Hi, hotels, clinics and office lobbies keep asking us for a reception robot: a friendly humanoid on wheels, with a tablet on its chest, that rolls up to visitors, nods, waves and points the way. Plan on 60 a year. It should stand 1.5 m tall and wear a navy waistcoat like the staff, with the middle of the screen between 1.0 and 1.2 m up. The tablet is the one we already use: 266 x 174 x 9 mm, 12 V, 15 W. The robot itself runs on 24 V and has to last six hours between charges.

It works indoors on hard floors. With its arms down it must fit a 600 x 600 mm footprint. It should do at least 0.5 m/s, climb a 1:12 ramp and cross 5 mm square door thresholds. Two people lift it into a van, so 45 kg at most. Visitors will lean on the screen: 60 N there must neither tip it nor damage it. They will also tug at it, so allow for 150 N downward on a hand. Each arm should rise forward to 90 degrees with 0.2 kg in the hand. It must never drive down a stair, it needs a stop button on the body, and one person must be able to roll it away with a flat battery.

We're a small robot workshop and build by hand. We have no laminating room, and we won't be making hardened moulds for this one.

## Design

I start with a mass budget of 36 kg, but as the parts get sizes they add up to about 41 kg, so I design for 400 N of weight. I estimate the centre of mass at 476 mm up and 4 mm behind the middle. The load that shapes the base is the lean on the screen: 60 N at 1.1 m is 66 N m backward, and 71 N m at the housing's top edge.

**Keeping the tyres on the floor**

Two driven wheels on one axle, with castors around them, turn on the spot and need only two motors. If the drive wheels were fixed to the plate, the foot of a 1:12 ramp would strand the robot. The front castors run 125 mm ahead of the axle and the rear ones 281 mm behind it, so the axle would hang 125/12 x 281/406 = 7.2 mm clear. Each gearmotor therefore sits on a carriage that slides on two upright rods, with 7.5 mm of droop and 10 mm of rise. Two springs of 25 N plus the carriage's 30 N put 80 N on each tyre. At the ramp's foot 44 N remains. With a grip of 0.7 the pair then pulls 62 N, where the ramp needs 33 N and about 12 N of rolling drag.

Swivel castors with 25 mm of trail would need their pivots 25 mm further in, and could swing the contact in by another 25. Backward, that leaves 400 x 0.187 = 75 N m before any lean, too close to 71. Omni-wheel castors in fixed forks have no trail and stand hard against the rim, which gives 400 x 0.237 = 95 N m. The robot rocks about 1.5 degrees before the sprung tyres hang free, and that leaves 90.

A 5 mm square step asks 0.75 of the load on the 50 mm front castors, 0.75 x 123 = 92 N, and 104 with the drag; the tyres grip 112, which is too close on a guessed grip. Each motor gives 0.191 x 50 x 0.8 = 7.6 N m, or 76 N at a 100 mm radius, and 60 rpm makes 0.63 m/s.

The base plate is 8 mm steel, because weight is useful down there. It is laser-cut, and most of the chassis parts screw into its tapped holes.

**A spine inside the body**

Shells that carry the load would need thick walls and accurate joints. I put a 40 x 40 x 2 steel tube on the deck instead. The push on the screen gives 60 x 0.895 = 54 N m at its foot, and 54/3.47 cm³ = 16 MPa. A 3 mm spine welded to its front holds the control and servo boards, the stepper drivers and most of the closing screws of the body shells. The tablet stands on a bent 4 mm steel bracket. A push on the upper edge strains it most at the lower screws, where the cable slot and the holes leave 46 mm of its width: 60 x 0.142 = 8.5 N m on 123 mm³, or about 70 MPa.

A stitched weldment is good to about 2 mm. The skirt stands on the base plate and the hips hang on the spine, so I leave 4 mm between them and let the hips slide 7 mm over a spigot on the knee ring.

**Arms that visitors pull**

A loaded arm held level needs about 2.9 N m at the shoulder. A large bus servo stalls at 10.6 N m and could lift it, but a 150 N pull on the hanging hand acts 123 mm outside the bearings. That is 18 N m of bending, which I don't want in a servo. So the shoulder turns on a hollow C45 shaft in two 6804 bearings, 20 mm apart, which then carry about 1 kN each. A stepper drives it through a 90:18 toothed belt: 1.9 x 5 / 2 = 4.75 N m. Its brake holds 5 N m and slips if someone pushes a raised arm down. The neck uses the same shaft and bearings with a smaller motor.

Roll, twist, elbow and wrist are bus servos. The elbow needs about 0.65 N m with the load in the hand, against 1.2 rated. At twist and wrist a 35 mm bearing takes the pull, and the servo turns the hub through a sliding tongue, so it carries torque only. The arm swings out 18 degrees before it rises, to clear the tablet housing. Where the arm closes the notch under the shoulder cap, I limit the roll servo to 1 N m, which is 25 N on a finger at 40 mm, on top of the arm's own weight.

The hand is a blunt end without fingers, so it can't hold anything by itself. A hook-and-loop strap, 10 mm wide, therefore lies in a groove round it, glued down at one spot so that it stays on when it is open. Someone lays the load against the hand and closes the strap over both. Drawn up with 10 N, it presses the load on with about 20 N; with a grip of 0.2 that holds 4 N, where 0.2 kg weighs 2 N.

**Large shells without laminate or moulds**

At 60 a year, sheet drawn over a simple buck suits the five big shells: skirt, two hip halves, chest and back. They are 2.5 mm ABS. A formed sheet has no bosses, so sintered PA12 feet and frames are bonded in to carry the screws. The shells of the head, the arm covers, the tablet housing and the rim are sintered, so bosses and seats come with the print. The rim is parted in three to fit the printer. Brackets and links are laser-cut and bent; shafts, hubs and housings are turned.

**Power, stopping and stairs**

A 24 V, 15 Ah pack holds 360 Wh, or 60 W over six hours. The stop button in the back of the hips opens two relays in series and drops the four brakes, while the computer stays on. The wheel brakes hold 0.06 x 50 / 0.1 = 30 N each, against 33 N in all on the ramp. With 50 ms of reaction they stop the robot from full speed in 0.17 m on the level. Two sensors behind the tablet watch the floor 0.26 m ahead of the front castors. In reverse only the floor sensors at the castors watch for a drop, so the speed falls to 0.25 m/s. A stop then takes 34 mm, and the rear sensors look 57 mm past the castors. A knob in a recess of the service cover pulls both brake levers by wire.

The loom climbs in front of the column through rubber cleats. Head and arm leads pass the 13 mm bores of the hollow shafts, so no slip rings are needed.

The chassis is built first. The bonded skirt is let down over it, and the column goes in through the skirt's mouth. Then come the yoke with neck and shoulder drives, the body shells, arms, head, waistcoat and tablet. For service, three screws free the rear cover; with its plugs out and the rear chock off, the battery slides out that way.

**Against the brief**

- Height: 1,500 mm, met. Screen centre: 1,099 mm, met.
- Footprint: 512 mm wide over the arms and 489 mm deep over the contact strips, met.
- Mass: about 41 kg, inside 45 but over my own budget. The wider base and the six clutches must stay within the 4 kg left; to be weighed.
- Tablet: its pocket leaves 1.6 mm of play, and the 12 V converter gives 120 W for its 15, met. 24 V supply, waistcoat and stop button: met.
- Nodding, waving and pointing: the head tips 15 degrees each way, the elbow bends 90 and the shoulder reaches 100, met.
- Speed: 0.63 m/s, met. Ramp: met on paper with a grip of 0.7, 62 N against 45. Threshold: not shown, 104 N against 112; the springs must press the tyres down harder, worked out with the wider base's weight. Both are to be tested on polished floors.
- 60 N on the screen: it doesn't tip from a push straight back, 71 N m against 90 at the top edge, so that half is met straight back; from the side it isn't yet, 71 against 57. Whether the printed tray and the tablet itself stay undamaged is to be tested.
- 0.2 kg at 90 degrees: met on paper. The drives lift it, 2.9 N m against 4.75, the shoulder reaches 100, and the hand's strap holds 4 N against the load's 2. The robot can't pick anything up; someone has to strap the load on.
- 150 N on a hand: with the arm hanging straight, to be proof-loaded, above all at the yoke's slotted web. With the arm out sideways or the elbow bent it is missed. At the end of its swing, about 60 degrees from the vertical, the pull makes 150 x 0.347 x 0.86 = 45 N m at a servo that stalls at 10.6 and has no slip clutch, so its gears may strip. The same pull works to tip the robot with 150 x 0.31 = 47 N m, against about 57; that is to be tried too. Roll, twist and elbow each need a slip clutch that carries the loaded arm but lets it sink under a tug before the gears suffer, and an angle sensor beyond it, because a slip puts the servo's own encoder out. That takes room in the arm, and the slip torques have to be worked out.
- Stairs: on the level the distances work out; the sensors and the control software are to be tested. Down a 1:12 ramp the brakes have only 60 - 33 = 27 N left, and a stop from full speed takes up to 0.33 m, more than the 0.26 watched, and one from 0.25 m/s in reverse up to 60 mm, more than the 57. The controller must slow down there, or the brakes must be stronger.
- Six hours: the average draw has still to be added up against the pack's 60 W, then tested. Rolling it away with a flat battery (I expect about 30 N): to be tested.

The weakest points are pushes from the side and from behind. About 57 N m tips the robot either way, which is 49 N at the shoulder. I kept the base small, with the skirt no wider than the arms, and this is what it costs. A fall could hurt someone, so castors, outriggers and rim must move out within the 600 mm square until the robot stands at least 71 N m every way, which takes (71 - 57)/400 = 35 mm more lever. That adds weight, the carriages' droop and the stair sensors' lead have to be worked out again, and as 35 mm leaves nothing over on an estimated weight and centre of mass, the 71 N m must be tried every way on the first robot.

The model that follows has neither the wider base nor the harder springs nor the clutches yet. I won't release it for building without them.

design.py (build123d, millimetres) builds the pieces and their assembly, and ends with product, the parts list, where each made piece names the folder of its shop programs. Its other words: bodies: what moves as one, the first standing still; joins: how the copies of a body hold; joints: a tree, each at 0 in the pose drawn; stops: copies that meet at the end of a range; couples: gears, screws, belts and cables; rolls: how it runs on the floor; springs: their two ends; cables: drawn only; order: each copy with the way it comes from, and how far; show: about six seconds of the product at work; along: threaded on before the wire is fixed; yearly: how many are made in a year; spec: the ratings, loads, sizes and flows of such a product; drives: what moves each axis; tools: tool points with their payload. Part 1 of 5:

FILE: design.py
"""Wheeled reception robot with a chest tablet. x is the robot's left, -y its front, z up."""
import math
from bisect import bisect
from functools import cache
from itertools import accumulate, pairwise

from build123d import *


# ---------------------------------------------------------------- skin
WALL = 2.5
TRIM = 1.2  # the thin formed panels that are bonded onto skirt and hips
BOND, FRAME_W, FRAME_T, FRAME_LAP = 0.15, 18, 3, 4  # glue line; the bars of the frames that are bonded into the formed shells and carry their bosses
SEAM = 0.1  # each half shell stands back so far from its parting
LIP, LIP_PLAY = 2, 0.3  # backing strip behind a seam, and its play
FAR = 600  # reach of cutting bodies

# Skirt rows: z, half width, front, back, corner radius
SKIRT = ((55, 249, -200, 285, 72, 54), (90, 246, -197, 283, 74, 42), (130, 235, -187, 270, 77, 28), (170, 213, -171, 246, 80, 20), (210, 184, -154, 214, 83, 16),
         (260, 151, -134, 171, 88, 10), (310, 127, -118, 135, 93, 4), (355, 116, -109, 114, 97, 0), (394, 112, -104, 106, 100, 0))
RIM = ((22, 244, -195, 280, 67, 54), (32, 247, -198, 283, 70, 54), (44, 248, -199, 284, 71, 54), (55, 248, -199, 284, 71, 54))
SKIRT_CROWN, SKIRT_EDGE = 14, 388  # how softly the sides run into the corners; the top edge, on which the lip lies
SKIRT_PANEL = ((98, 50), (92, 65), (61, 114), (40, 166), (27, 221), (17, 294), (13.5, 380), (13.5, 400))  # edge of the front panel: x, z
FRONT_LOBE = ((161, -125, 55), (0.79, -0.62, -0.05))  # the plane of its edge: a point and the normal
REAR_LOBE = Plane(origin=(0, 160, 55), z_dir=(0, 1, 0))
BEAD, BEAD_RISE, BEAD_TONGUE = 4, 1.5, 5
REAR_RIM = 125  # the rim is parted here to fit the printer
# Feet that are bonded into the skirt and stand on the base plate: x, y, and the way to the wall
FRONT_FEET, FLANK_FEET = ((52, -170, -90), (-52, -170, -90)), ((178, -8, 20), (127, 132, 20))
FOOT_D, FOOT_H = 14, 18
SIDE_LUGS, REAR_LUGS, RIM_LUG = ((130, -178, -90), (215, -76, 20), (176, 20, 20), (135, 110, 20)), ((116, 166, 20), (-116, 166, 160), (0, 262, 90)), 5  # the rim's
RIM_WALL, RIM_STEP = 6.5, 40  # the rim takes the kicks: it is thin only at the height of the castors' axles
BUMPER_Z, BUMPER_H, BUMPER_T = 46, 8, 3  # contact strip all round the rim
SERVICE_Y, SERVICE_Z, SERVICE_W, SERVICE_H = 259, 104, 72, 46  # recess for main switch and charge socket
SWITCH_X, SOCKET_X, COVER_SCREW_X = -13, 19, 36
RELEASE_Y, RELEASE_Z, RELEASE_D, RELEASE_KNOB, RELEASE_STROKE = 222, 157, 12, 26, 10  # the knob that frees the wheel brakes without power
RELEASE_WELL, RELEASE_WELL_Y = (60, 38), 226.5  # its recess in the service cover
SONAR_X, REAR_SONAR_X, SIDE_SONAR_Y, SONAR_Z, SONAR_D, SONAR_L = (26, 104), 26, 70, 36, 14, 15

# Rows of oval shells: z, half width, front, back, fullness
KNEE, KNEE_LIP = (102, -98, 99, 2.2), (114, -107, 109, 2.1)
KNEE_SEAT, KNEE_TOP, KNEE_FLANGE, KNEE_MOUTH = 392, 412, 3, 12  # the mouth lies so far inside the ring, and passes the column's foot
LIP_FRONT, LIP_SIDE, LIP_EDGE = 397, 409, 4  # the lip rises from the front to the sides, and leaves a crescent of the ring in view; radius of its edge
KNEE_GAP, KNEE_STEP, KNEE_LAP = 4, 4, 7  # the ring stands on the skirt, the hips hang on the welded spine (+-2): they slide over its spigot
HIP_TOP = 781  # the rows run on past both edges, as the buck does
HIP = ((400, 104, -98, 99, 2.2), (KNEE_TOP, 107, -99, 100, 2.2), (460, 117, -102, 104, 2.2), (520, 128, -106, 109, 2.3), (590, 136, -109, 114, 2.3), (660, 139, -110, 117, 2.3),
       (715, 134, -107, 113, 2.3), (758, 118, -100, 103, 2.3), (HIP_TOP, 102, -94, 94, 2.3), (792, 93, -91, 89, 2.3))
HIP_PANEL, HIP_STRIP = ((13.5, 405), (17, 505), (27, 592), (40, 650), (55, 679), (80, 705), (99, 733), (107, 762), (108, 790)), 16
WAIST = ((772, 96, -89, 89, 2.3), (795, 97, -89, 89, 2.3), (830, 106, -93, 91, 2.3), (872, 114, -97, 93, 2.4))
WAIST_RIB_Z, WAIST_RIB_H, WAIST_RIB = 802, 5, (102, -94, 93, 2.3)
TORSO = ((806, 108, -97, 95, 2.3), (870, 124, -103, 99, 2.4), (940, 141, -106, 103, 2.5), (1020, 154, -107, 106, 2.7), (1095, 162, -105, 107, 3),
         (1150, 162, -95, 104, 3.2), (1195, 148, -75, 94, 3), (1217, 128, -57, 79, 2.6), (1230, 92, -43, 58, 2.2), (1240, 27, -24, 27, 2))
TORSO_BAR = 1060  # the frames' bar under the armpits
ARCH_SIDE, ARCH_TOP = (110, 812), 865  # lower edge of the torso
COLLAR_X, COLLAR_Y, COLLAR_CENTRE = 97, 66, -5
COLLAR_POSTS = ((52, 32), (52, -32), (-52, 32), (-52, -32))
ARM_HOLE, SHOULDER_GAP, COLLAR_PLAY = 84, 2.5, 1.5  # discs and collar ride on the yoke, the shells on the spine: the gaps take up the difference
LEG_HOLE, LEAD_HOLE, TRAY_HOLES_Y = 18, 22, (-98, -104)  # for the tablet's legs and leads; where the upper and the lower ones pass the wall
RANGER_Z, RANGER_W, RANGER_H, RANGER_SEAT, RANGER_EARS = 965, 70, 13, -92, 43
STOP_Z, STOP_Y = 645, 108  # stop button in the hip's back
START_Z, START_Y, START_D = 592, 109, 16  # start button under it
# Screws from behind that close the shells: x, z
HIP_SCREWS, WAIST_SCREWS, TORSO_SCREWS, SHOULDER_SCREWS = ((86, 465), (102, 665)), ((78, 789),), ((98, 895), (112, 970)), ((90, 1201),)
VEST = ((690, 157, -104, 121, 4.4), (800, 156, -108, 116, 3.6), (900, 155, -111, 113, 3), (990, 158, -112, 112, 2.9), (1040, 166, -112, 113, 3), (1095, 180, -110, 113, 3.2),
        (1150, 198, -100, 108, 3), (1190, 200, -84, 98, 2.5), (1208, 184, -69, 88, 2.3), (1222, 150, -56, 76, 2.1), (1231, 92, -46, 61, 2.1), (1242, 66, -40, 53, 2), (1256, 52, -36, 48, 2))
CLOTH, VEST_LAP, VEST_ARMHOLE, VEST_HEM = 1.5, 0.05, 158, 712  # lap: what the seam's thread leaves between two layers
VEST_YOKE, VEST_SHOULDER, VEST_NECK = 1040, 134, 1250  # the upper back: its seam, half its width, its top
STRAP_NECK, STRAP_WIDTH, STRAP_END, STRAP_TURN = 66, 68, 1026, 25  # the shoulder straps swing outward as they come forward, and round the shoulders
FRONT_TIP, FRONT_SPREAD, FRONT_PANEL = (117, 706), 8, (90, 334)  # the fronts spread toward their tips: x, z; degrees; width and length

# ---------------------------------------------------------------- head
HEAD_Z, HEAD_R, HEAD_H = 1379, 127, 121
VISOR = ((0, 1425), (34, 1424), (64, 1420), (80, 1408), (86, 1382), (81, 1352), (66, 1328), (38, 1313), (0, 1308))  # half outline: x, z
VISOR_T, VISOR_SEAT = 2, 6
CROWN_X, CROWN_Y, CROWN_CENTRE = 72, 86, -16
CAMERA_Z, CAMERA_D, CAMERA_TIP, CAMERA_SCREWS = 1451, 10, -100, 11
EAR_X, EAR_R, EAR_H, EAR_CAP_R, EAR_CAP_H = 112, 58, 17, 45, 12
EAR_SCREWS = ((-36, 28), (-36, -28))  # y and height over the head's middle
SPEAKER_D, SPEAKER_H = 50, 16
HEAD_SCREWS = ((92, 1336), (80, 1440))
PITCH_Z, NECK_D, NECK_SKIRT, NECK_TOP = 1310, 62, 1234, 1296
FACE_Y, FACE_T = -43, 3  # back of the plate that carries the head
EYE_Z, EYE_BOARD, EYE_HOLES = 1374, (130, 56), (120, 46)
EYE_PLUGS = {"head": (-8, -20), "left speaker": (36, -22), "right speaker": (-36, -22)}

# ---------------------------------------------------------------- tablet
TABLET_AT, TABLET_LEAN = (0, -135, 1099), 16.5
BEZEL, WINDOW, BEZEL_DEPTH, BEZEL_FACE, BEZEL_SIDE = (306, 184), (254, 166), 15, 2, 5
TABLET, TABLET_T = (266, 174), 9
TRAY_DEPTH, TRAY_LEGS, VESA = 20, 62, 75  # VESA 75 mount
BEZEL_SCREWS, BEZEL_SCREW_DEPTH = 55, 9
TABLET_LEAD = (0, -38)
TRAY_RIB, LEAD_JOG = 18, 15  # flat ribs carry a push on the housing to the legs; the tablet's leads step up to pass them
TABLET_PAD, TABLET_PADS, TABLET_FLOAT = 20, (228, 136), 0.5  # foam holds the tablet against the bezel
TABLET_PLAY, HOME_KEY = 1.6, (8, 5)
TABLET_SOCKETS, POWER_KEY = {"lead": -4, "camera": -20, "microphones": 10}, 24  # along the edge at the robot's left
PLUG_BAY, PLUG_BAY_Y = (13, 72), -4  # room for angled plugs
MICS, MIC_D, MIC_H, MIC_PORT = ((141, 44), (-141, 44)), 6, 2.7, 2
# Two stair sensors behind the housing watch the floor 0.26 m ahead of the castors and 0.12 m outside them; a stop from full speed takes 0.17 m, 50 ms of reaction included
STAIR_SENSOR, STAIR_SPLAY, STAIR_PAD = (60, -70), 13, 4

# ---------------------------------------------------------------- chassis
PLATE_Z, PLATE_T = 55, 8
PLATE_TOP = PLATE_Z + PLATE_T
PLATE_CORNERS, PLATE_R = ((177, -128), (54, 213), (-54, 213), (-177, -128)), 63
PLATE_WINDOW = (150, 60, 12)  # lets air to the gearmotors
WHEEL_D, WHEEL_W, TRACK, AXLE_Y = 200, 30, 286, -40
WHEEL_WEB, WHEEL_DISH, WHEEL_PCD = 8, 8, 42
# Omni castors have no trail and need no room to swing, so they stand hard against the rim. An outrigger beside each drive wheel, on the axle's line, takes a push from the side.
# With the sprung tyres' share taken off, the far castors lift at 48 N m forward and 50 backward (a hard stop is 28); the weight then rights 57 and 90 (a visitor's push on the tablet is 66)
CASTORS = {"front": (174, -165, 180), "rear": (74, 241, 0)}  # the left ones: x, y, turn
CASTOR_D, CASTOR_W, CASTOR_FORK, CASTOR_HOLES, CASTOR_ROLLER = 50, 28, 32, ((-24, 11), (-24, -11)), (12, 20)
OUTRIGGER_X, OUTRIGGER_W, OUTRIGGER_LIFT, OUTRIGGER_FORK, OUTRIGGER_HOLES = 194, 14, 1, 40, ((-18, 14), (-18, -14))
GEAR_FACE, GEAR_SIDE, GEAR_LENGTH, GEAR_PCD, GEAR_PILOT, GEAR_SHAFT, GEAR_OFFSET = 122, 80, 103, 94, 34, 10, 15  # 80 mm gearhead, its shaft under the middle
WHEEL_BRAKE = (40, 16)  # on the motor's end: across, long
LEVER_R, LEVER_W, LEVER_T, LEVER_CAM = 32, 7, 3, 24  # the brake's hand release, whose cam lifts the armature either way
LEVER_SWING = math.degrees(math.asin(RELEASE_STROKE / LEVER_R))
CARRIAGE_T, CARRIAGE_HALF, CARRIAGE_EAR, CARRIAGE_Z = 3, 39, 95, WHEEL_D / 2 + GEAR_OFFSET
HUB_START, HUB_D, HUB_FLANGE_D, HUB_FLANGE_T = 128, 22, 56, 6
HUB_FACE, HUB_PILOT = TRACK / 2 + WHEEL_DISH - WHEEL_WEB / 2, 2.5  # so short that a wheel comes off inside its slot
HUB_END = HUB_FACE + HUB_PILOT
KEY_X, KEY_W, KEY_L = 138, 3, 16
ROD_X, ROD_Y, ROD_D, ROD_TOP_D, BUSH_D, BUSH_FLANGE = 107, 57, 10, 14, 13, 1.5
DROOP_PAD_D, DROOP_PAD_T = 20, 4
DROOP, BUMP = CARRIAGE_Z - CARRIAGE_HALF - BUSH_FLANGE - PLATE_TOP - DROOP_PAD_T, 10  # 7.5 down; a 10 mm sill under the front castors takes 6.9, the foot of a 1:12 ramp 7.3
# 2.5 N/mm and 25 N a spring, so that the castors keep 60 % of the weight: each tyre bears 80 N and both pull 112 N, where a 1:12 ramp needs 45 and a square 6 mm step 107
SPRING_D, SPRING_WIRE, SPRING_COILS, SPRING_FREE = 22, 2, 7, 46
DECK_Z, DECK_T, DECK_TAIL, DECK_TAIL_W = 190, 8, 170, 30
DECK_TOP = DECK_Z + DECK_T
RELEASE_BRACKET, RELEASE_BRACKET_T = ((RELEASE_Y, RELEASE_Z - 14), (RELEASE_Y, 178), (150, DECK_Z), (114, DECK_Z)), 3  # side view: y, z
RELEASE_SCREWS = ((0, 122), (0, 138))
SPRING_Z = CARRIAGE_Z + CARRIAGE_HALF
RODS = tuple((x, AXLE_Y + y) for x in (ROD_X, -ROD_X) for y in (-ROD_Y, ROD_Y))
POSTS, POST_D = ((90, 78), (-90, 78)), 16
BATTERY, BATTERY_Y, STRAPS, STRAP_W, STRAP_T, STRAP_X, PAD_T = (135, 115, 72), 150, (114, 186), 20, 2, 82, 2
BATTERY_SOCKETS, BATTERY_FUSE, BATTERY_SOCKET_Z = {"power": 50, "charge": 19}, -48, 46  # on the pack's rear end
CHOCK_W, CHOCK_LEG, CHOCK_HOLES = 60, 20, ((20, 13), (-20, 13))
DRIVER, DRIVER_HOLES, DRIVER_EAR = (82, 54, 22), 74, 2
WHEEL_DRIVERS = ((42, -132), (-42, -132))
CONVERTER, CONVERTER_HOLES, CONVERTER_AT = (42, 60, 20), 68, (-89, -45)
SERVO_CONVERTER, SERVO_CONVERTER_HOLES, SERVO_CONVERTER_AT = (126, 58, 32), 118, (0, 38)
POWER_BOARD, POWER_HOLES, POWER_Y = (126, 100), (116, 90), -81
BOARD_T, STANDOFF = 1.6, 10
EARTH_PAD, EARTH_STUD, LUG_T, LUG_BARREL = (-8, -12), (0, -88), 0.8, 4  # the powder coat is masked under the earth lead's lug
DECK_WAYS, DECK_WAY_D = {"front": (90, -120), "rear": (72, 46)}, 25  # cable holes, on both sides
DRIVER_SOCKETS, CONVERTER_SOCKETS, SERVO_CONVERTER_SOCKETS, SOCKET_DEPTH = (-24, -8, 8, 24), (-11, 11), (-42, 42), 8
POWER_PLUGS = {"battery": (40, 40), "switch": (-20, 42), "logic": (-40, 42), "stop": (-55, 24), "start": (-20, -8), "safety": (-55, 4),
               "right wheel brake": (-55, -16), "left wheel brake": (-44, -16), "shoulder brakes": (-33, -16),
               "right wheel": (-44, -44), "steppers": (-28, -44), "left wheel": (-12, -44), "servos": (44, -40), "charger": (-44, 29), "release": (-34, 29)}
# A floor sensor looks out past each castor: the front ones under the rim, the rear ones through windows in it. Their four spots enclose all wheels
FLOOR_SENSORS = {"front": (186, -116, 28), "rear": (102, 207, 155)}  # the left ones: x, y, heading
SENSOR, SENSOR_EARS, SENSOR_LENS, FLOOR_SENSOR_DIP, FLOOR_WINDOW = 14, 12, 6, 26, 14
FLOOR_WAYS = {"front": (178, -78), "rear": (98, 154)}  # grommets for their leads

# ---------------------------------------------------------------- column
COLUMN, COLUMN_WALL, TUBE_PLAY, SPINE_T = 40, 2, 0.6, 3
COLUMN_Y = (COLUMN + SPINE_T) / 2
FOOT_SIDE, FOOT_T, FOOT_HOLES = 96, 6, 72
KNEE_PLATE_Z, KNEE_PLATE_T = 404, 3  # it carries the loom only, and stands clear of skirt and knee ring
TOP_Z, TOP_T = 1000, 4
SPINE_FROM, SPINE_TO, SPINE_HALF, SPINE_RIB = 450, TOP_Z - TOP_T, 24, 18  # it is welded butting on the top plate
STEP_DRIVERS = (535, 605, 735)
CONTROL_BOARD, CONTROL_HOLES, CONTROL_Z = (100, 80), (90, 70), 880
CONTROL_PLUGS = {"right encoder": (-28.5, 32), "head": (-9.5, 32), "neck encoder": (9.5, 32), "left encoder": (28.5, 32),
                 "tablet": (-34, 20), "right stair": (-19, 20), "ranger": (-1.5, 20), "left stair": (19, 20), "servo bus": (30, 20),
                 "right rear floor": (-42, 8.5), "right front floor": (-32, 8.5), "left front floor": (-22, 8.5), "left rear floor": (-12, 8.5), "bumper": (42, 6),
                 "logic": (-35, -32), "base": (-23, -32), "right driver": (-10.5, -32), "left driver": (2, -32), "neck driver": (14.5, -32), "safety": (31, -32)}
SERVO_BOARD, SERVO_HOLES, SERVO_BOARD_Z = (116, 48), (108, 40), 950
SERVO_PLUGS = {"right forearm": (-38, 16), "right shoulder": (-19, 16), "head": (0, 16), "left shoulder": (19, 16), "left forearm": (38, 16),
               "feed": (34, -15), "bus": (-18, -18)}
BRACKET_T, BRACKET_W, BRACKET_SCREWS = 4, 94, ((30, -74), (-30, -74))

# ---------------------------------------------------------------- belt joints of neck and shoulders
SHOULDER_AT, SHOULDER_RISE = (144, 0, 1156), 15
YOKE_T, YOKE_R, YOKE_TOP, YOKE_HALF, YOKE_IN, YOKE_FOOT = 4, 5, 1181, 40, 57, 86
YOKE_SCREWS = ((98, 24), (98, -24), (-98, 24), (-98, -24))
BEARING, BEARING_GAP = (20, 32, 7), 13  # 6804
HOUSING_D, HOUSING_L, HOUSING_PCD, SPIGOT_D, SPIGOT_H, CAP_T = 45, 30, 38, 28, 3, 2
HOUSING_END = -YOKE_T - HOUSING_L
BEARING_TOP = HOUSING_END + 2 * BEARING[2] + BEARING_GAP
SHAFT_D, SHAFT_BORE, SHAFT_MOUTH, SHAFT_END = 24, 13, 15, -43  # both mouths are chamfered for the leads
FLANGE_Z, FLANGE_D, FLANGE_T, FLANGE_PCD, PILOT_D, PILOT_H = 60, 44, 5, 34, 18, 2.5
CLIP_GROOVE, CLIP_SLOT = 19, 1.3  # DIN 471
STOP_R, STOP_OVER, STOP_PIN, STOP_PIN_L, PULLEY_WEB = 27, 5, 6, 16, 10  # the slot runs so far past the range; the pin lies flush with the pulley's web
YAW_RANGE, PITCH_RANGE = (-60, 60), (-20, 100)
PITCH, PULLEY_Z, PULLEY_HUB, PULLEY_RIM = 3, 2.5, 7.5, 1.2  # HTD 3M
SHOULDER_BELT, NECK_BELT = (90, 18, 115, 15), (72, 24, 90, 9)  # teeth of pulley, pinion and belt; width
NEMA24, NEMA17 = (60, 64, 47.14, 4, 38.1, 8, 32), (42.3, 40, 31, 3, 22, 5, 28)  # side, length, hole pitch, thread, pilot, shaft, its length
SHOULDER_BRAKE = (56, 22)  # on the motor's end: across, long
TENSION = 3  # length of the motors' slots
SHAFT_SEAT, HOUSING_SEAT, PULLEY_SEAT = BEARING[0] + 0.01, BEARING[1] + 0.01, SHAFT_D - 0.03  # m5, H7, f7
PULLEY_L, SHAFT_COLLAR = 26.2, 26  # both pulleys stop on the shaft's collar
PULLEY, PINION = (SHAFT_D, 38, 5), (16, 4)  # bore, hub and set screw; hub and set screw
PULLEY_KEY, PULLEY_KEY_Z, PULLEY_KEY_SEAT, PULLEY_KEYWAY = (6, 20), 15, SHAFT_D / 2 - 3.5, SHAFT_D / 2 + 2.8  # DIN 6885

# ---------------------------------------------------------------- arms
ROLL_DROP, ROLL_OUT, ARM_HANG = 19, 70.5, 2.5  # roll axis below and beyond the seam's middle; the arm's lean toward the body
UPPER_ARM, UPPER_LINK, FORE_LINK = 200, 147, 97
DISC_D, DISC_T, DISC_SPIGOT, DISC_SCREWS = 126, 6, 6, ((0, 30), (0, -30), (-30, 0))
CAP = ((DISC_T + 0.2, 62, -62, 62, 2), (20, 58, -60, 60, 2), (38, 51, -57, 57, 2), (55, 44, -52, 52, 2), (72, 37, -46, 46, 2), (89, 29, -38, 36, 2),
       (103, 20, -30, 20, 2), (112, 9, -20, 0, 2))  # along the pitch axis, half depth, top, underside, fullness
CAP_SCREWS, CAP_WINDOW, CAP_TIP, ROLL_RANGE, ARM_OPEN = ((-47, 16), (47, 16)), 25, 104, 62, 18
UPPER_COVER, FORE_COVER = (39, 37.5, 34), (36, 35.6, 34)  # radius at the pivot, half way and at the end
UPPER_BOSSES, FORE_BOSSES = ((23, -80), (-23, -80)), ((22, -41), (-22, -41))
COVER_SLOT, DOT_D, DOT_FLOOR = 47, 9, 31.5
UPPER_SLOT, FORE_SLOT = (-38, 35), (-26, 0)  # how far the slot for the joint runs down the inner side and the outer side
CROOK_R = 35.5  # the crook of the elbow closes round the band
# Bus servos: length behind and before the axis, half width, half depth, horn, its holes' circle
SERVO, BIG_SERVO = (30, 10, 10, 20, 19, 14), (45, 14, 17, 22, 26, 20)
HORN_FACE, HORN_T, BACK_SOCKET, SOCKET_PAIR = 24, 4, -12, 5
OUTPUT_GEAR = (10, 4, 10)  # across, long, from the middle: without an idler, the last gear keeps the output in its case
SERVO_FACE_HOLES = ((-16, 6.5), (-16, -6.5), (-26.5, 6.5), (-26.5, -6.5))
SERVO_SIDE_HOLES, BIG_SIDE_HOLES = ((-20, 14), (-20, -14), (-26.5, 14), (-26.5, -14)), ((-16, 12), (-16, -12), (-36, 12), (-36, -12))
ANGLE_T, ANGLE_W = 5, 40
LINK_T, LINK_W, LINK_FOOT, LINK_HOLES = 3, 24, 14, ((7, 18), (-7, 18))
TWIST_BEARING = (35, 47, 7)  # 6807
BAND_D, BAND_FROM, BAND_TO, BAND_BORE = 68, 7, 25, 64.6  # the elbow's band is one ring, in which the knuckle turns
TWIST_D, TWIST_END, TWIST_LIP = 62, 15, 1.5
CHAMBER_D, LID_Z, LID_PILOT, LID_TOP, LID_PCD = 48, 6, 1, 10, 55  # the lid carries servo and links; the lead lies in the chamber under it
LID_SKIRT, LID_SKIRT_GAP = (44.6, 46.6), 0.2  # its skirt backs the bearing's outer ring
DOG_T, DOG_W, DOG_LEAD_IN, DOG_SLOT = 5, 4.9, 0.5, (24, 5)  # the horn turns the hub by a tongue that is free to slide along the axis
TWIST_HUB_D, TWIST_HUB_BORE, TWIST_HUB_TOP, TWIST_HUB_FLOOR, TWIST_HUB_FLANGE, TWIST_HUB_END = 54, 31, -3, 7, 18, 21
TWIST_GROOVE, TWIST_CLIP_SLOT = 33, 1.6  # DIN 471
TWIST_SCREWS = tuple((22.5 * math.cos(math.radians(a)), 22.5 * math.sin(math.radians(a))) for a in (18, 162, 198, 342))
LID_SLOT_X, HUB_SLOT_X, LEAD_SLOT, LEAD_BUSH_T = 17.5, 12.2, (13, 5), 4  # the slots pass the lead with its 10 x 4 plug; a split bush then holds it
SERVO_LEAD = (1.8, 7.2)  # flat, four silicone cores of 0.5 mm2
ELBOW_LOOP = 48  # how far under the elbow the wrist's lead hangs
TWIST_PIN, TWIST_PIN_L, TWIST_PIN_R, TWIST_PIN_ARC = 4, 10, 29.5, 93  # the pin stops a forced twist before the lead's coil runs out
TWIST_GAP, KNUCKLE_R, KNUCKLE_HEEL = 0.7, 33, 24  # the knuckle ends so far under the elbow's pivot
ELBOW = UPPER_ARM - UPPER_LINK  # under the twist joint's origin
HAND = ((0, 33.5, 33.5), (10, 31.5, 32.5), (20, 27.5, 30.5), (28, 22, 26.5), (33, 15, 20), (35, 7, 12))  # the forearm's blunt end: depth, half thickness, half width
HAND_HOLLOW = 28
HAND_STRAP, HAND_GROOVE = (52, 56, 10), (18.4, 8)  # the strap that holds a load on the hand: bore, outside, width; depths of its groove's edges

FOOTED = (Align.CENTER, Align.CENTER, Align.MIN)
HUNG = (Align.CENTER, Align.CENTER, Align.MAX)
SIDE = Plane.XZ  # sketches on it are x, z; its normal points to the front
SHOULDER = Location(SHOULDER_AT, (0, 90 - SHOULDER_RISE, 0))  # z outward along the pitch axis, x down
WEB = SHOULDER * Pos(0, 0, -YOKE_IN)
NECK = Location((0, 0, YOKE_TOP), (0, 0, -90))
SCREEN = Location(TABLET_AT, (90 - TABLET_LEAN, 0, 0))  # z out of the glass
TURNED = Rot(0, 0, 180)


# ================================================================ forms and features
def square(pitch, across=None):
    return [(i * pitch / 2, k * (across or pitch) / 2) for i in (1, -1) for k in (1, -1)]


def arc_slot(radius, start, end, width):
    return SlotArc(Edge.make_circle(radius, start_angle=start, end_angle=end), width, mode=Mode.PRIVATE)


def circle(diameter, start=45, count=4):
    return [(diameter / 2 * math.cos(a), diameter / 2 * math.sin(a)) for a in (math.radians(start + 360 * k / count) for k in range(count))]


def both(spots):
    return [(way * x, *rest) for x, *rest in spots for way in (1, -1)]


def sided(places, mirror_turn):
    """Left places (x, y, turn) by name, and their twins on the right."""
    return {f"{side} {name}": Location((sign * x, y), turn if sign > 0 else mirror_turn - turn) for name, (x, y, turn) in places.items() for side, sign in (("left", 1), ("right", -1))}


def aim(point, way):
    return Location(Plane(origin=point, z_dir=way))


def section(*points):
    """Half section about z, from points (radius, z)."""
    return Face(Wire.make_polygon([(r, 0, z) for r, z in points]))


def bent(path, thickness, radius):
    """Side view of a bent strip: one face follows the path, the metal lies to its left."""
    points = [Vector(p) for p in path]
    ways = [(b - a).normalized() for a, b in zip(points, points[1:])]
    lefts = [Vector(-w.Y, w.X) for w in ways]
    other = [p + (a + b) * (thickness / (1 + a.dot(b))) for p, a, b in zip(points, [lefts[0], *lefts], [*lefts, lefts[-1]])]
    face = Face(Wire.make_polygon(points + other[::-1]))
    for p, q, a, b in zip(points[1:], other[1:], ways, ways[1:]):
        for corner, outside in ((p, a.cross(b).Z > 0), (q, a.cross(b).Z < 0)):
            face = face.fillet_2d(radius + thickness * outside, [face.vertices().sort_by_distance(corner)[0]])
    return face


def oval(half, front, back, power):
    """The +x half of a full oval, from front to back."""
    mid = 0 if back > -front / 2 else (front + back) / 2 * (1 + 2 * back / front)
    turns = [math.pi * (k / 240 - 0.5) for k in range(241)]
    return [Vector(half * abs(math.cos(t)) ** (2 / power), mid + ((back if t > 0 else front) - mid) * abs(math.sin(t)) ** (2 / power)) for t in turns]


def trefoil(half, front, back, corner, tail):
    """The +x half of a blunt triangle with round corners and crowned sides, from front to back."""
    centres = [Vector(way * x, y) for x, y in ((half - corner, front + corner), (tail, back - corner)) for way in (1, -1)]
    points = []
    for k in range(241):
        way = Vector(math.sin(math.pi * k / 240), -math.cos(math.pi * k / 240))
        shares = [weight * math.exp(c.dot(way) / SKIRT_CROWN) for c, weight in zip(centres, (2, 2, 1, 1))]
        points.append(sum((c * (s / sum(shares)) for c, s in zip(centres, shares)), way * corner))
    return points


def spaced(half, count=14):
    """Points all round an outline, closer where it turns."""
    legs = [b - a for a, b in zip(half, half[1:])]
    whole = sum(leg.length for leg in legs)
    run = [0, *accumulate(2 * b.length / whole + a.get_angle(b) / 180 for a, b in zip([legs[0], *legs], legs))]
    spots = [(bisect(run, s := run[-1] * k / count) - 1, s) for k in range(1, count)]
    points = [half[0], *(half[i] + legs[i] * ((s - run[i]) / (run[i + 1] - run[i])) for i, s in spots), half[-1]]
    return points + [Vector(-p.X, p.Y) for p in points[-2:0:-1]]


def even(rows, count):
    """Rows at even steps, on curves that pass through the given ones and never overshoot them."""
    steps = [math.hypot(b[0] - a[0], max(abs(v - u) for u, v in zip(a[1:4], b[1:4]))) for a, b in zip(rows, rows[1:])]
    rates = [[(v - u) / h for u, v in zip(a, b)] for a, b, h in zip(rows, rows[1:], steps)]
    slopes = [rates[0], *([2 * p * q / (p + q) if p * q > 0 else 0 for p, q in zip(a, b)] for a, b in zip(rates, rates[1:])), rates[-1]]
    out = []
    for i in range(count):
        s, k = i * sum(steps) / (count - 1), 0
        while k < len(steps) - 1 and s > steps[k]:
            s, k = s - steps[k], k + 1
        t, h = s / steps[k], steps[k]
        out.append([(1 + 2 * t) * (1 - t) ** 2 * a + t * (1 - t) ** 2 * h * p + t * t * (3 - 2 * t) * b + t * t * (t - 1) * h * q
                    for a, b, p, q in zip(rows[k], rows[k + 1], slopes[k], slopes[k + 1])])
    return out


@cache
def skin(rows, wall=0.0, lid=False):
    """A smooth solid through rows; with wall, the room inside it, which runs past the ends unless a lid closes the top."""
    outline = trefoil if rows in (SKIRT, RIM) else oval
    levels = even(rows, min(2 * len(rows), 20) + 14 * (rows is VEST))
    rings = [spaced(outline(*row[1:])) for row in levels]
    wires = []
    for k, ring in enumerate(rings):
        low, high = max(k - 1, 0), min(k + 1, len(rings) - 1)
        outs = [(b - a).cross(Vector(0, 0, 1)).normalized() for a, b in zip([ring[-1], *ring], [*ring[1:], ring[0]])]
        slopes = [(b - a).dot(n) / (levels[high][0] - levels[low][0]) for a, b, n in zip(rings[low], rings[high], outs)]
        rise = wall * sum(s / math.hypot(1, s) for s in slopes) / len(slopes)
        if wall and k == 0:
            rise = -wall / 3
        if wall and k == len(rings) - 1 and not lid:
            rise = wall / 3
        points = [p - n * (wall * math.hypot(1, s) - rise * s) + Vector(0, 0, levels[k][0] + rise) for p, n, s in zip(ring, outs, slopes)]
        start = len(points) * 5 // 8  # the surface closes clear of every seam
        wires.append(Wire([Edge.make_spline(points[start:] + points[:start], periodic=True, parameters=list(range(len(points) + 1)))]))
    return Solid.make_loft(wires)


def oval_face(row, inset=0):
    half, front, back, power = row
    return Face(Wire([Edge.make_spline(spaced(oval(half - inset, front + inset, back - inset, power)), periodic=True)]))


def beyond(plane, start=0, end=FAR):
    """The room on one side of a plane, from start to end along its normal."""
    return Solid.make_box(8 * FAR, 8 * FAR, end - start, Plane(plane.from_local_coords((-4 * FAR, -4 * FAR, start)), plane.x_dir, plane.z_dir))


def frontal(edge):
    """What lies in front of the middle plane, between an edge (x, z) and its mirror image."""
    right, left = ([Vector(sign * x, 0, z) for x, z in edge] for sign in (1, -1))
    ends = [Edge.make_line(left[k], right[k]) for k in (0, -1)]
    return Solid.extrude(Face(Wire([Edge.make_spline(right), Edge.make_spline(left), *ends])), (0, -FAR, 0))


def upright(half_x, half_y, centre, z, grow=0):
    """An elliptic column above z."""
    with BuildPart() as column:
        with BuildSketch(Plane.XY.offset(z)):
            with Locations((0, centre)):
                Ellipse(half_x + grow, half_y + grow)
        extrude(amount=FAR)
    return column.part


def rods(places, diameter, length, start=0):
    """Bosses or holes, each along z of its place."""
    return [Solid.make_cylinder(diameter / 2, length, Plane(place * Pos(0, 0, start))) for place in places]


def closing(spots, y, way):
    """Places for the bosses of the screws that close two half shells, on the face at y; way is -1 in front and 1 behind."""
    return [aim((x, y, z), (0, way, 0)) for x, z in spots]


def bores(places, way, screw=4.2):
    """Pilot holes in the front half's bosses, or counterbored holes in the back half's."""
    if way < 0:
        return rods(places, round(0.79 * screw, 1), 3.4 * screw)
    return rods(places, screw + 0.4, 3) + rods(places, 2 * screw + 0.4, FAR, 3)


def backing(form, own, other, play=LIP_PLAY):
    """A strip behind a seam: one with the wall inside own, and clear of the neighbour's wall inside other."""
    return (own & form(WALL / 2)).cut(form(WALL + LIP + play - LIP_PLAY)).cut(other.cut(form(WALL + play)))


def tongue(form, window):
    """The backing strip of a front half shell, inside window."""
    return backing(form, beyond(SIDE, -4, 5) & window, beyond(SIDE, -5, SEAM + 0.3) & Solid.make_box(500, 20, 1800, Plane((-250, -10, -200))))


def span(x, low, high):
    return Solid.make_box(2 * x, 2 * FAR, high - low, Plane((-x, -FAR, low)))


def feet(spots, z, height):
    with BuildPart() as pads:
        with BuildSketch(Plane.XY.offset(z)):
            with Locations(*[Location((x, y), way) * Pos(FOOT_D, 0) for x, y, way in spots]):
                SlotCenterToCenter(2 * FOOT_D, FOOT_D)
        extrude(amount=height)
    return pads.solids()


def layer(form, outer, thickness, window):
    """What a window holds of a layer of that form, from outer under its surface."""
    return (window & form(outer)).cut(form(outer + thickness))


def frame(form, way, bars, screws, parts=()):
    """A formed half shell's frame: bars (x, z to x, z, on both sides) that lie against its wall, and the bosses of its closing screws.
    Bars of the front one that reach the seam run on behind the back shell's edge."""
    with BuildPart() as lattice:
        with BuildSketch(SIDE.offset(-FRAME_LAP if way < 0 else -FRAME_LAP - 1)):
            for start, end in bars:
                for sign in (1, -1)[:1 + (start[0] > 0)]:
                    a, b = (Vector(sign * x, z) for x, z in (start, end))
                    SlotCenterPoint((a + b) / 2, b, FRAME_W)
        extrude(amount=-way * FAR)
    with BuildPart() as inside:
        add(lattice.part.cut(form(WALL + BOND + FRAME_T)))
        add([*rods(screws, 10 if way < 0 else 13, 150), *parts])
        add(form(WALL + BOND), mode=Mode.INTERSECT)
        add(bores(screws, way), mode=Mode.SUBTRACT)
    return inside.part


def mirrored(part, plane=Plane.YZ):
    with BuildPart() as other:
        add(part)
        mirror(about=plane, mode=Mode.REPLACE)
    return other.part


# ================================================================ skirt
def skirt_form(wall):
    return skin(SKIRT, wall)


def make_skirt():
    """One shell with both front lobes, open behind for the service cover."""
    with BuildPart() as skirt:
        add(skirt_form(0))
        add(skirt_form(WALL), mode=Mode.SUBTRACT)
        add(span(FAR, PLATE_Z + 2 * SEAM, SKIRT_EDGE), mode=Mode.INTERSECT)
        split(bisect_by=REAR_LOBE, keep=Keep.BOTTOM)
    return skirt.part


def make_skirt_panel():
    with BuildPart() as panel:
        add(layer(skirt_form, -BOND - TRIM, TRIM, frontal(SKIRT_PANEL) & span(FAR, PLATE_Z + 1, SKIRT_EDGE - BOND)))
    return panel.part


def skirt_foot(spots):
    ends = [(Location((x, y), way) * Pos(0, k * FOOT_D, 0)).position for x, y, way in spots for k in (1, -1)]
    out = Vector(1, 0).rotate(Axis.Z, spots[0][2])
    first, *_, last = sorted(ends, key=lambda p: p.cross(out).Z)
    with BuildPart() as foot:
        with BuildSketch(Plane.XY.offset(PLATE_TOP)):
            Polygon(first, last, last + out * 60, first + out * 60, align=None)
        extrude(amount=FOOT_H + 6, dir=(0, 0, 1))
        add(skirt_form(WALL + BOND + FRAME_T), mode=Mode.SUBTRACT)
        add(feet(spots, PLATE_TOP, FOOT_H))
        add(skirt_form(WALL + BOND), mode=Mode.INTERSECT)
        add(rods([Pos(x, y, PLATE_TOP) for x, y, _ in spots], 3.3, FOOT_H - 3), mode=Mode.SUBTRACT)
    return foot.part


def make_front_foot():
    return skirt_foot(FRONT_FEET)


@cache
def make_left_foot():
    return skirt_foot(FLANK_FEET)


def make_right_foot():
    return mirrored(make_left_foot())


def lobe_place(sign):
    """z out of a front lobe, y upward."""
    (x, y, z), (i, j, k) = FRONT_LOBE
    return Plane(origin=(sign * x, y, z), x_dir=(-j, sign * i, 0), z_dir=(sign * i, j, k)).location


@cache
def make_left_bead():
    """The raised line round a front lobe."""
    with BuildPart() as bead:
        add(lobe_place(1).inverse() * layer(skirt_form, -BOND - BEAD_RISE, BEAD_RISE, lobe_place(1) * Solid.make_box(FAR, FAR, BEAD, Plane((-FAR / 2, 1, 0)))))
    return bead.part


def make_right_bead():
    return mirrored(make_left_bead())


def make_rear_bead():
    """The service cover's edge frame; its tongue seats the cover"""
    with BuildPart() as bead:
        add(layer(skirt_form, 0, WALL + LIP, beyond(REAR_LOBE, BOND, BEAD + BEAD_TONGUE)))
        add(beyond(REAR_LOBE, BEAD, 2 * BEAD_TONGUE + BEAD).cut(skirt_form(WALL + LIP_PLAY)), mode=Mode.SUBTRACT)
    return bead.part


SERVICE = Plane(origin=(0, SERVICE_Y, SERVICE_Z), x_dir=(1, 0, 0), z_dir=(0, 1, 0))
WELL = Plane(origin=(0, RELEASE_WELL_Y, RELEASE_Z), x_dir=(1, 0, 0), z_dir=(0, 1, 0))
RECESSES = ((SERVICE, (SERVICE_W, SERVICE_H)), (WELL, RELEASE_WELL))
PLATE_BACK = PLATE_CORNERS[1][1] + PLATE_R
COVER_SEATS = closing(both([(COVER_SCREW_X, PLATE_Z + PLATE_T / 2)]), PLATE_BACK, 1)  # on the edges of base plate and deck
COVER_TOP_SEAT, COVER_BOSS = closing([(0, DECK_Z + DECK_T / 2)], DECK_TAIL, 1), 7


def make_rear_lobe():  # the service cover, screwed on from behind
    with BuildPart() as bosses:
        add(rods(COVER_SEATS + COVER_TOP_SEAT, 13, 90))
        add(skirt_form(WALL / 2), mode=Mode.INTERSECT)
        split(bisect_by=Plane.XY.offset(PLATE_Z))
    with BuildPart() as pockets:
        for floor, (width, height) in RECESSES:
            with BuildSketch(floor.offset(-WALL)):
                RectangleRounded(width + 2 * WALL, height + 2 * WALL, 8)
            extrude(amount=60)
        add(skirt_form(WALL / 2), mode=Mode.INTERSECT)
    with BuildPart() as lobe:
        add(layer(skirt_form, 0, WALL, beyond(REAR_LOBE, BEAD)))
        add([pockets.part, bosses.part])
        add(rods(COVER_SEATS + COVER_TOP_SEAT, 4.5, COVER_BOSS) + rods(COVER_SEATS + COVER_TOP_SEAT, 9, 90, COVER_BOSS), mode=Mode.SUBTRACT)
        for floor, size in RECESSES:
            with BuildSketch(floor):
                RectangleRounded(*size, 6)
            extrude(amount=60, mode=Mode.SUBTRACT)
        add(rods([WELL.location], RELEASE_KNOB + 3, WALL, -WALL), mode=Mode.SUBTRACT)  # the cover comes off over the knob
        with BuildSketch(SERVICE):
            with Locations((SWITCH_X, 0)):
                Rectangle(22.3, 30.3)  # panel cut-out of a 30 x 22 rocker switch
            with Locations((SOCKET_X, 0)):
                Circle(8.15)  # GX16 socket
        extrude(amount=-WALL, mode=Mode.SUBTRACT)
    return lobe.part


def rim_place(sign, y):
    """The place on the rim's side that is nearest to y, with z outward."""
    outline = trefoil(*RIM[1][1:])
    a, b = min(zip(outline, outline[1:]), key=lambda leg: abs(leg[0].Y + leg[1].Y - 2 * y))
    spot = a + (b - a) * ((y - a.Y) / (b.Y - a.Y))
    return aim((sign * spot.X, y, SONAR_Z), (sign * (b.Y - a.Y), a.X - b.X, 0))


SONARS = {**{f"{side} rim": [*(aim((sign * x, RIM[1][2], SONAR_Z), (0, -1, 0)) for x in SONAR_X), rim_place(sign, SIDE_SONAR_Y)] for side, sign in (("Left", 1), ("Right", -1))},
          "Rear rim": closing(both([(REAR_SONAR_X, SONAR_Z)]), RIM[1][3], 1)}


@cache
def rim_shell():
    spots, sonars = [*SIDE_LUGS, *REAR_LUGS], SONARS["Left rim"] + SONARS["Rear rim"]
    with BuildPart() as room:
        add([skin(RIM, RIM_WALL), skin(RIM, WALL) & span(FAR, 0, RIM_STEP)])
        add(feet(spots, PLATE_Z - RIM_LUG, 2 * RIM_LUG) + rods(sonars, SONAR_D + 7, 12, -4), mode=Mode.SUBTRACT)
    with BuildPart() as shell:
        add(skin(RIM))
        add(room.part, mode=Mode.SUBTRACT)
        add(rods([Pos(x, y, PLATE_Z - RIM_LUG) for x, y, _ in spots], 4.6, RIM_LUG), mode=Mode.SUBTRACT)
        add(rods(sonars, SONAR_D + 0.2, 10, -9) + rods(sonars, SONAR_D + 3.4, 8), mode=Mode.SUBTRACT)
        add(rods([aim((0, RIM[-1][2] - 1, BUMPER_Z + BUMPER_H / 2), (0, 1, 0))], 3.4, 2 * RIM_WALL), mode=Mode.SUBTRACT)  # for the contact strips' lead
    return shell.part


def side_part(whole, gap=SEAM):
    with BuildPart() as part:
        add(whole)
        split(bisect_by=Plane.YZ.offset(gap))
        split(bisect_by=SIDE.offset(gap - REAR_RIM))
    return part.part


def rear_part(whole, gap=SEAM):
    with BuildPart() as part:
        add(whole)
        split(bisect_by=SIDE.offset(-gap - REAR_RIM), keep=Keep.BOTTOM)
    return part.part


@cache
def make_left_rim():
    return side_part(rim_shell())


def make_right_rim():
    return mirrored(make_left_rim())


FLOOR_EYES = {name: Pos(0, 0, PLATE_Z) * place for name, place in sided(FLOOR_SENSORS, 0).items()}


def beam(dip):
    """A drop sensor's line of sight, along z."""
    return Pos(0, 0, -SENSOR_LENS) * Rot(90 + dip, 0, 0)


def make_rear_rim():
    with BuildPart() as rim:
        add(rear_part(rim_shell()))
        add(rods([FLOOR_EYES[f"{side} rear"] * beam(FLOOR_SENSOR_DIP) for side in ("left", "right")], FLOOR_WINDOW, 80), mode=Mode.SUBTRACT)
    return rim.part


@cache
def bumper():
    """The bought contact strip, as it is stuck round the rim"""
    with BuildPart() as strip:
        add(skin(RIM, -BUMPER_T))
        add(span(FAR, BUMPER_Z, BUMPER_Z + BUMPER_H), mode=Mode.INTERSECT)
        add(skin(RIM), mode=Mode.SUBTRACT)
    return strip.part


def make_knee_lip():
    """The skirt's raised rim; its spigot enters the skirt, and its floor carries the knee ring."""
    half, foot = KNEE_LIP[0], SKIRT_EDGE + BOND
    with BuildPart() as lip:
        extrude(Pos(0, 0, foot) * oval_face(KNEE_LIP), amount=KNEE_TOP - foot, dir=(0, 0, 1))
        with BuildSketch(SIDE):
            with BuildLine():
                Spline((-half - 2, LIP_SIDE), (-0.9 * half, LIP_SIDE - 1), (-half / 2, LIP_FRONT + 3), (0, LIP_FRONT), (half / 2, LIP_FRONT + 3), (0.9 * half, LIP_SIDE - 1), (half + 2, LIP_SIDE))
                Polyline((half + 2, LIP_SIDE), (half + 2, KNEE_TOP + 1), (-half - 2, KNEE_TOP + 1), (-half - 2, LIP_SIDE))
            make_face()
        extrude(amount=FAR, both=True, mode=Mode.SUBTRACT)
        fillet(lip.faces().sort_by(Axis.Z)[-1].edges(), LIP_EDGE)
        seat = (skirt_form(WALL + BOND) & span(FAR, 0, SKIRT_EDGE)).faces().sort_by(Axis.Z)[-1]
        extrude(Pos(0, 0, 1) * seat, amount=KNEE_FLANGE + 1, dir=(0, 0, -1))
        extrude(Pos(0, 0, KNEE_SEAT) * oval_face(KNEE, -BOND), amount=KNEE_TOP - KNEE_SEAT, dir=(0, 0, 1), mode=Mode.SUBTRACT)
        extrude(oval_face(KNEE, KNEE_MOUTH), amount=KNEE_TOP, dir=(0, 0, 1), mode=Mode.SUBTRACT)
    return lip.part


def make_knee_ring():
    height = KNEE_TOP - KNEE_SEAT
    with BuildPart() as ring:
        extrude(oval_face(KNEE), amount=height - KNEE_GAP, dir=(0, 0, 1))
        extrude(oval_face(KNEE, KNEE_STEP), amount=height + KNEE_LAP, dir=(0, 0, 1))  # spigot inside the hips, 2.5 clear in front and behind and more at the sides
        extrude(oval_face(KNEE, KNEE_STEP + WALL), amount=2 * height, dir=(0, 0, 1), mode=Mode.SUBTRACT)
    return ring.part


# ================================================================ hips, waist, torso
def half_shell(outer, room, screws, way):
    """The front (-1) or back (1) half of a sintered shell, with the bosses of its closing screws."""
    with BuildPart() as half:
        add(outer)
        add(room.cut(*rods(screws, 10 if way < 0 else 13, 150)), mode=Mode.SUBTRACT)
        split(bisect_by=SIDE.offset(-way * SEAM), keep=Keep.TOP if way < 0 else Keep.BOTTOM)
        add(bores(screws, way), mode=Mode.SUBTRACT)
    return half.part


def on_spine(spots, way):
    return closing(both(spots), way * SPINE_T / 2, way)


def hip_form(wall):
    return skin(HIP, wall)


def formed(form, way, low, high):
    """The front (-1) or back (1) half of a formed shell, before its openings are cut."""
    return layer(form, 0, WALL, span(FAR, low, high) & (beyond(SIDE, SEAM) if way < 0 else beyond(SIDE, -FAR, -SEAM)))


def pierce(holes):
    """Bodies that cut round holes (x, z, diameter) along y."""
    return [rod for x, z, d in holes for rod in rods(closing([(x, z)], -FAR, 1), d, 2 * FAR)]


DRIVER_WAY = 10  # in the back shells, over each closing screw
STOP, START = aim((0, STOP_Y, STOP_Z), (0, 1, 0)), aim((0, START_Y, START_Z), (0, 1, 0))

STOP_WELL, START_WELL = 53, 26
HIP_HOLES = [(0, STOP_Z, STOP_WELL), (0, START_Z, START_WELL), *[(x, z, DRIVER_WAY) for x, z in both(HIP_SCREWS)]]


def make_hip_front():
    with BuildPart() as front:
        add(formed(hip_form, -1, KNEE_TOP, HIP_TOP))
    return front.part


def make_hip_panel():
    with BuildPart() as panel:
        add(layer(hip_form, -BOND - TRIM, TRIM, frontal(HIP_PANEL) & span(FAR, KNEE_TOP, HIP_TOP) & beyond(SIDE, HIP_STRIP)))
    return panel.part


def make_hip_back():
    with BuildPart() as back:
        add(formed(hip_form, 1, KNEE_TOP, HIP_TOP))
        add(pierce(HIP_HOLES), mode=Mode.SUBTRACT)
    return back.part


def across(z, half=200):
    return (-half, z), (half, z)


def make_hip_front_frame():
    low, high = HIP_SCREWS
    return frame(hip_form, -1, [HIP_SCREWS, across(high[1]), across(low[1])], on_spine(HIP_SCREWS, -1))


def make_hip_back_frame():  # it seats the stop and start buttons
    x, z = HIP_SCREWS[1]
    with BuildPart() as back:
        add(frame(hip_form, 1, [HIP_SCREWS, across(z, x)], on_spine(HIP_SCREWS, 1), rods([STOP], STOP_WELL + 14, 30, -WALL) + rods([START], START_WELL + 18, 30, -WALL)))
        add(rods([STOP], STOP_WELL, 30) + rods([STOP], 22.3, WALL, -WALL), mode=Mode.SUBTRACT)  # 22 mm panel hole
        add(rods([START], START_WELL, 30) + rods([START], START_D + 0.3, WALL, -WALL), mode=Mode.SUBTRACT)
    return back.part


def waist(way):
    with BuildPart() as outer:
        add(skin(WAIST))
        extrude(Pos(0, 0, WAIST_RIB_Z) * oval_face(WAIST_RIB), amount=WAIST_RIB_H, dir=(0, 0, 1))
    return half_shell(outer.part, skin(WAIST, WALL), on_spine(WAIST_SCREWS, way), way)


def make_waist_front():
    return waist(-1)


def make_waist_back():
    return waist(1)


def torso_form(wall):
    return skin(TORSO, wall, True)


def collar_room(grow=0):
    return upright(COLLAR_X, COLLAR_Y, COLLAR_CENTRE, YOKE_TOP + 5, grow)


SEAMS = [SHOULDER, TURNED * SHOULDER]
TRAY_FEET = [SCREEN * Pos(x, y, -TRAY_LEGS) for x, y in square(VESA)]
RANGER_SCREWS, RANGER_SLOT = both([(RANGER_EARS, RANGER_Z)]), (RANGER_W + 1, RANGER_H + 1, 3)


def passing(x, y, wall_y):
    """Where a line square to the tablet's glass passes the chest: x, z."""
    spot = (SCREEN * Pos(x, y)).position
    return x, round(spot.Z - (wall_y - spot.Y) * math.tan(math.radians(TABLET_LEAN)))


CHEST_HOLES = [*[(*passing(x, y, TRAY_HOLES_Y[y < 0]), LEG_HOLE) for x, y in square(VESA)], (*passing(*TABLET_LEAD, TRAY_HOLES_Y[1]), LEAD_HOLE)]
BACK_HOLES = [(x, z, DRIVER_WAY) for x, z in both(TORSO_SCREWS + SHOULDER_SCREWS)]


def arch():
    """The torso's lower edge, x and z, from the robot's left to its right."""
    x, z = ARCH_SIDE
    return Vector(x + 10, z - 10), Vector(x, z), Vector(0, ARCH_TOP), Vector(-x, z), Vector(-x - 10, z - 10)


def torso(way, holes):
    with BuildPart() as shell:
        add(formed(torso_form, way, 0, 3 * FAR))
        add([collar_room(COLLAR_PLAY), *[beyond(Plane(seam), -SHOULDER_GAP) for seam in SEAMS], *pierce(holes)], mode=Mode.SUBTRACT)
        with BuildSketch(SIDE):
            with BuildLine():
                edge = arch()
                ThreePointArc(*edge[1:4])
                Polyline(*edge[3:], *edge[:2])
            make_face()
        extrude(amount=FAR, both=True, mode=Mode.SUBTRACT)
    return shell.part


def make_chest():
    with BuildPart() as chest:
        add(torso(-1, CHEST_HOLES))
        with BuildSketch(SIDE):
            with Locations((0, RANGER_Z)):
                RectangleRounded(*RANGER_SLOT)
        extrude(amount=FAR, mode=Mode.SUBTRACT)
    return chest.part


def make_back():
    return torso(1, BACK_HOLES)


def torso_frame(way, bars, parts=()):
    """Its plates close the armholes behind the shoulder discs."""
    low, middle = TORSO_SCREWS
    armpit, top = ((SHOULDER * Pos(x, 0, -FRAME_W / 2)).position for x in (DISC_D / 2, -DISC_D / 2))
    side = [((middle[0], TORSO_BAR), (200, TORSO_BAR)), *pairwise([low, middle, (middle[0], TORSO_BAR)]),
            *pairwise([(armpit.X, TORSO_BAR), (armpit.X, armpit.Z), (top.X, top.Z), SHOULDER_SCREWS[0], (SHOULDER_AT[0] - FRAME_W / 2, SHOULDER_AT[2] + FRAME_W)])]
    half = beyond(SIDE, -FRAME_LAP) if way < 0 else beyond(SIDE, -FAR, -FRAME_LAP - 1)
    plates = [beyond(Plane(seam), -SHOULDER_GAP - WALL, -SHOULDER_GAP) & half for seam in SEAMS]
    screws = on_spine(TORSO_SCREWS, way) + closing(both(SHOULDER_SCREWS), 0, way)
    with BuildPart() as inside:
        add(frame(torso_form, way, side + bars, screws, [*plates, *parts]))
        add([beyond(Plane(seam), -SHOULDER_GAP) for seam in SEAMS] + rods(SEAMS, ARM_HOLE, WALL, -SHOULDER_GAP - WALL), mode=Mode.SUBTRACT)
    return inside.part


def make_chest_frame():  # it carries the range sensor
    ears, (x, z) = closing(RANGER_SCREWS, RANGER_SEAT, -1), TORSO_SCREWS[0]
    with BuildPart() as front:
        add(torso_frame(-1, [across(RANGER_Z + FRAME_W), ((RANGER_EARS + 2, RANGER_Z), (RANGER_EARS + 2, RANGER_Z + FRAME_W)), ((x, z), (200, z))], rods(ears, 8, 30)))
        add(rods(ears, 2.3, 9), mode=Mode.SUBTRACT)
    return front.part


def make_back_frame():
    x, z = TORSO_SCREWS[1]
    return torso_frame(1, [across(z, x), across(TORSO_BAR, x)])


def make_collar():
    posts = [Pos(x, y, YOKE_TOP) for x, y in COLLAR_POSTS]
    with BuildPart() as collar:
        add(torso_form(0))
        add(collar_room(), mode=Mode.INTERSECT)
        add(torso_form(WALL), mode=Mode.SUBTRACT)
        add(backing(torso_form, collar_room(5).cut(collar_room(-5)) & span(80, 1150, 1300), span(130, 1150, 1300).cut(collar_room(-0.3)), COLLAR_PLAY))
        add(Compound(rods(posts, 10, 70)) & torso_form(WALL / 2))
        add(rods(posts, 3.3, 14) + rods([Pos(0, 0, YOKE_TOP)], NECK_D + 2, 100), mode=Mode.SUBTRACT)
    return collar.part


# The cloth is cut flat and takes its shape from the body; it is drawn and formed as it hangs
def vest_form(wall):
    return skin(VEST, wall)


def vest_panel(place, outer, size, low=(0, 0, 0)):
    """The cloth in a box, in the frame of place."""
    with BuildPart() as panel:
        add(place.inverse() * layer(vest_form, outer, CLOTH, place * Solid.make_box(*size, Plane(low))))
    return panel.part


def strap_place(sign):
    return Location((sign * STRAP_NECK, 0, STRAP_END), (0, 0, sign * STRAP_TURN))


def front_place(sign):
    return Location((sign * FRONT_TIP[0], 0, FRONT_TIP[1]), (0, -sign * FRONT_SPREAD, 0))


@cache
def make_left_vest_strap():
    """It is sewn over the front behind the tablet, and over the yoke on the shoulder."""
    return vest_panel(strap_place(1), -CLOTH - VEST_LAP, (STRAP_WIDTH, FAR, FAR), (0, -FAR, 0))


def make_right_vest_strap():
    return mirrored(make_left_vest_strap())


@cache
def make_vest_left():
    return vest_panel(front_place(1), 0, (FRONT_PANEL[0], FAR, FRONT_PANEL[1]), (0, -FAR, 0))


def make_vest_right():
    return mirrored(make_vest_left())


def make_vest_back():
    return vest_panel(Location(), 0, (2 * VEST_ARMHOLE, FAR, VEST_YOKE - VEST_HEM), (-VEST_ARMHOLE, 0, VEST_HEM))


def make_vest_yoke():
    return vest_panel(Location(), 0, (2 * VEST_SHOULDER, FAR, VEST_NECK - VEST_YOKE), (-VEST_SHOULDER, 0, VEST_YOKE))


# ================================================================ head
@cache
def head_form(wall):
    with BuildPart() as form:
        with BuildSketch(SIDE):
            Ellipse(HEAD_R - wall, HEAD_H - wall)
            split(bisect_by=Plane.YZ)
        revolve(axis=Axis.Z)
    return form.part.solid().rotate(Axis.Z, 125).translate((0, 0, HEAD_Z))


def visor_room(grow=0):
    middle = Vector(0, 0, (VISOR[0][1] + VISOR[-1][1]) / 2)
    points = [Vector(x, 0, z) for x, z in (*VISOR, *[(-x, z) for x, z in VISOR[-2:0:-1]])]
    return Solid.extrude(Face(Wire([Edge.make_spline([p + (p - middle).normalized() * grow for p in points], periodic=True)])), (0, -FAR, 0))


def crown_room(grow=0):
    return upright(CROWN_X, CROWN_Y, CROWN_CENTRE, HEAD_Z + 40, grow)


LENS = aim((0, CAMERA_TIP, CAMERA_Z), (0, -1, 0))
EARS = [aim((way * EAR_X, 0, HEAD_Z), (way, 0, 0)) for way in (1, -1)]
EAR_HOLES = [aim((way * (EAR_X - WALL), y, HEAD_Z + z), (-way, 0, 0)) for way in (1, -1) for y, z in EAR_SCREWS]


def head(way, seats=()):
    screws = closing(both(HEAD_SCREWS), FACE_Y - FACE_T * (way < 0), way)
    room = (head_form(WALL) & span(EAR_X - WALL, 1200, 1550)).cut(*seats) if seats else head_form(WALL) & span(EAR_X - WALL, 1200, 1550)
    with BuildPart() as shell:
        add(head_form(0) & span(EAR_X, 1200, 1550))
        add(room, mode=Mode.SUBTRACT)
        split(bisect_by=SIDE.offset(-way * SEAM), keep=Keep.TOP if way < 0 else Keep.BOTTOM)
        add(Compound(rods(screws, 10 if way < 0 else 13, 150)) & head_form(WALL / 2))
        add(bores(screws, way) + rods(EARS, SPEAKER_D + 4, 4, -3), mode=Mode.SUBTRACT)
        with BuildSketch(Plane.XY.offset(NECK_SKIRT)):  # the neck's slot gives room to nod
            SlotOverall(NECK_D + 34, NECK_D + 4, rotation=90)
        extrude(amount=NECK_TOP - NECK_SKIRT, mode=Mode.SUBTRACT)
    return shell.part


def make_face_shell():
    seats = [visor_room(4).cut(head_form(WALL + LIP)), (crown_room(5) & beyond(SIDE, -1)).cut(head_form(WALL + LIP))]
    with BuildPart() as face:
        add(head(-1, seats))
        add([visor_room(0.3).cut(head_form(VISOR_T + SEAM)), crown_room(0.3).cut(head_form(WALL + SEAM))], mode=Mode.SUBTRACT)
        add([visor_room(-VISOR_SEAT), crown_room(-5)], mode=Mode.SUBTRACT)
        add(tongue(head_form, span(200, 1285, 1315)))
        add(rods([LENS], CAMERA_D + 0.8, 50, -30) + rods(EAR_HOLES, 3.3, WALL, -WALL), mode=Mode.SUBTRACT)
    return face.part


def make_head_back():
    with BuildPart() as back:
        add(head(1))
        add(crown_room(0.3), mode=Mode.SUBTRACT)
    return back.part


def make_visor():
    with BuildPart() as visor:
        add(head_form(0))
        add(head_form(VISOR_T), mode=Mode.SUBTRACT)
        add(visor_room(), mode=Mode.INTERSECT)
    return visor.part


def make_crown():
    with BuildPart() as crown:
        add(head_form(0))
        add(head_form(WALL), mode=Mode.SUBTRACT)
        add(crown_room(), mode=Mode.INTERSECT)
        add(rods([LENS], CAMERA_D + 0.8, 50, -30), mode=Mode.SUBTRACT)
    return crown.part
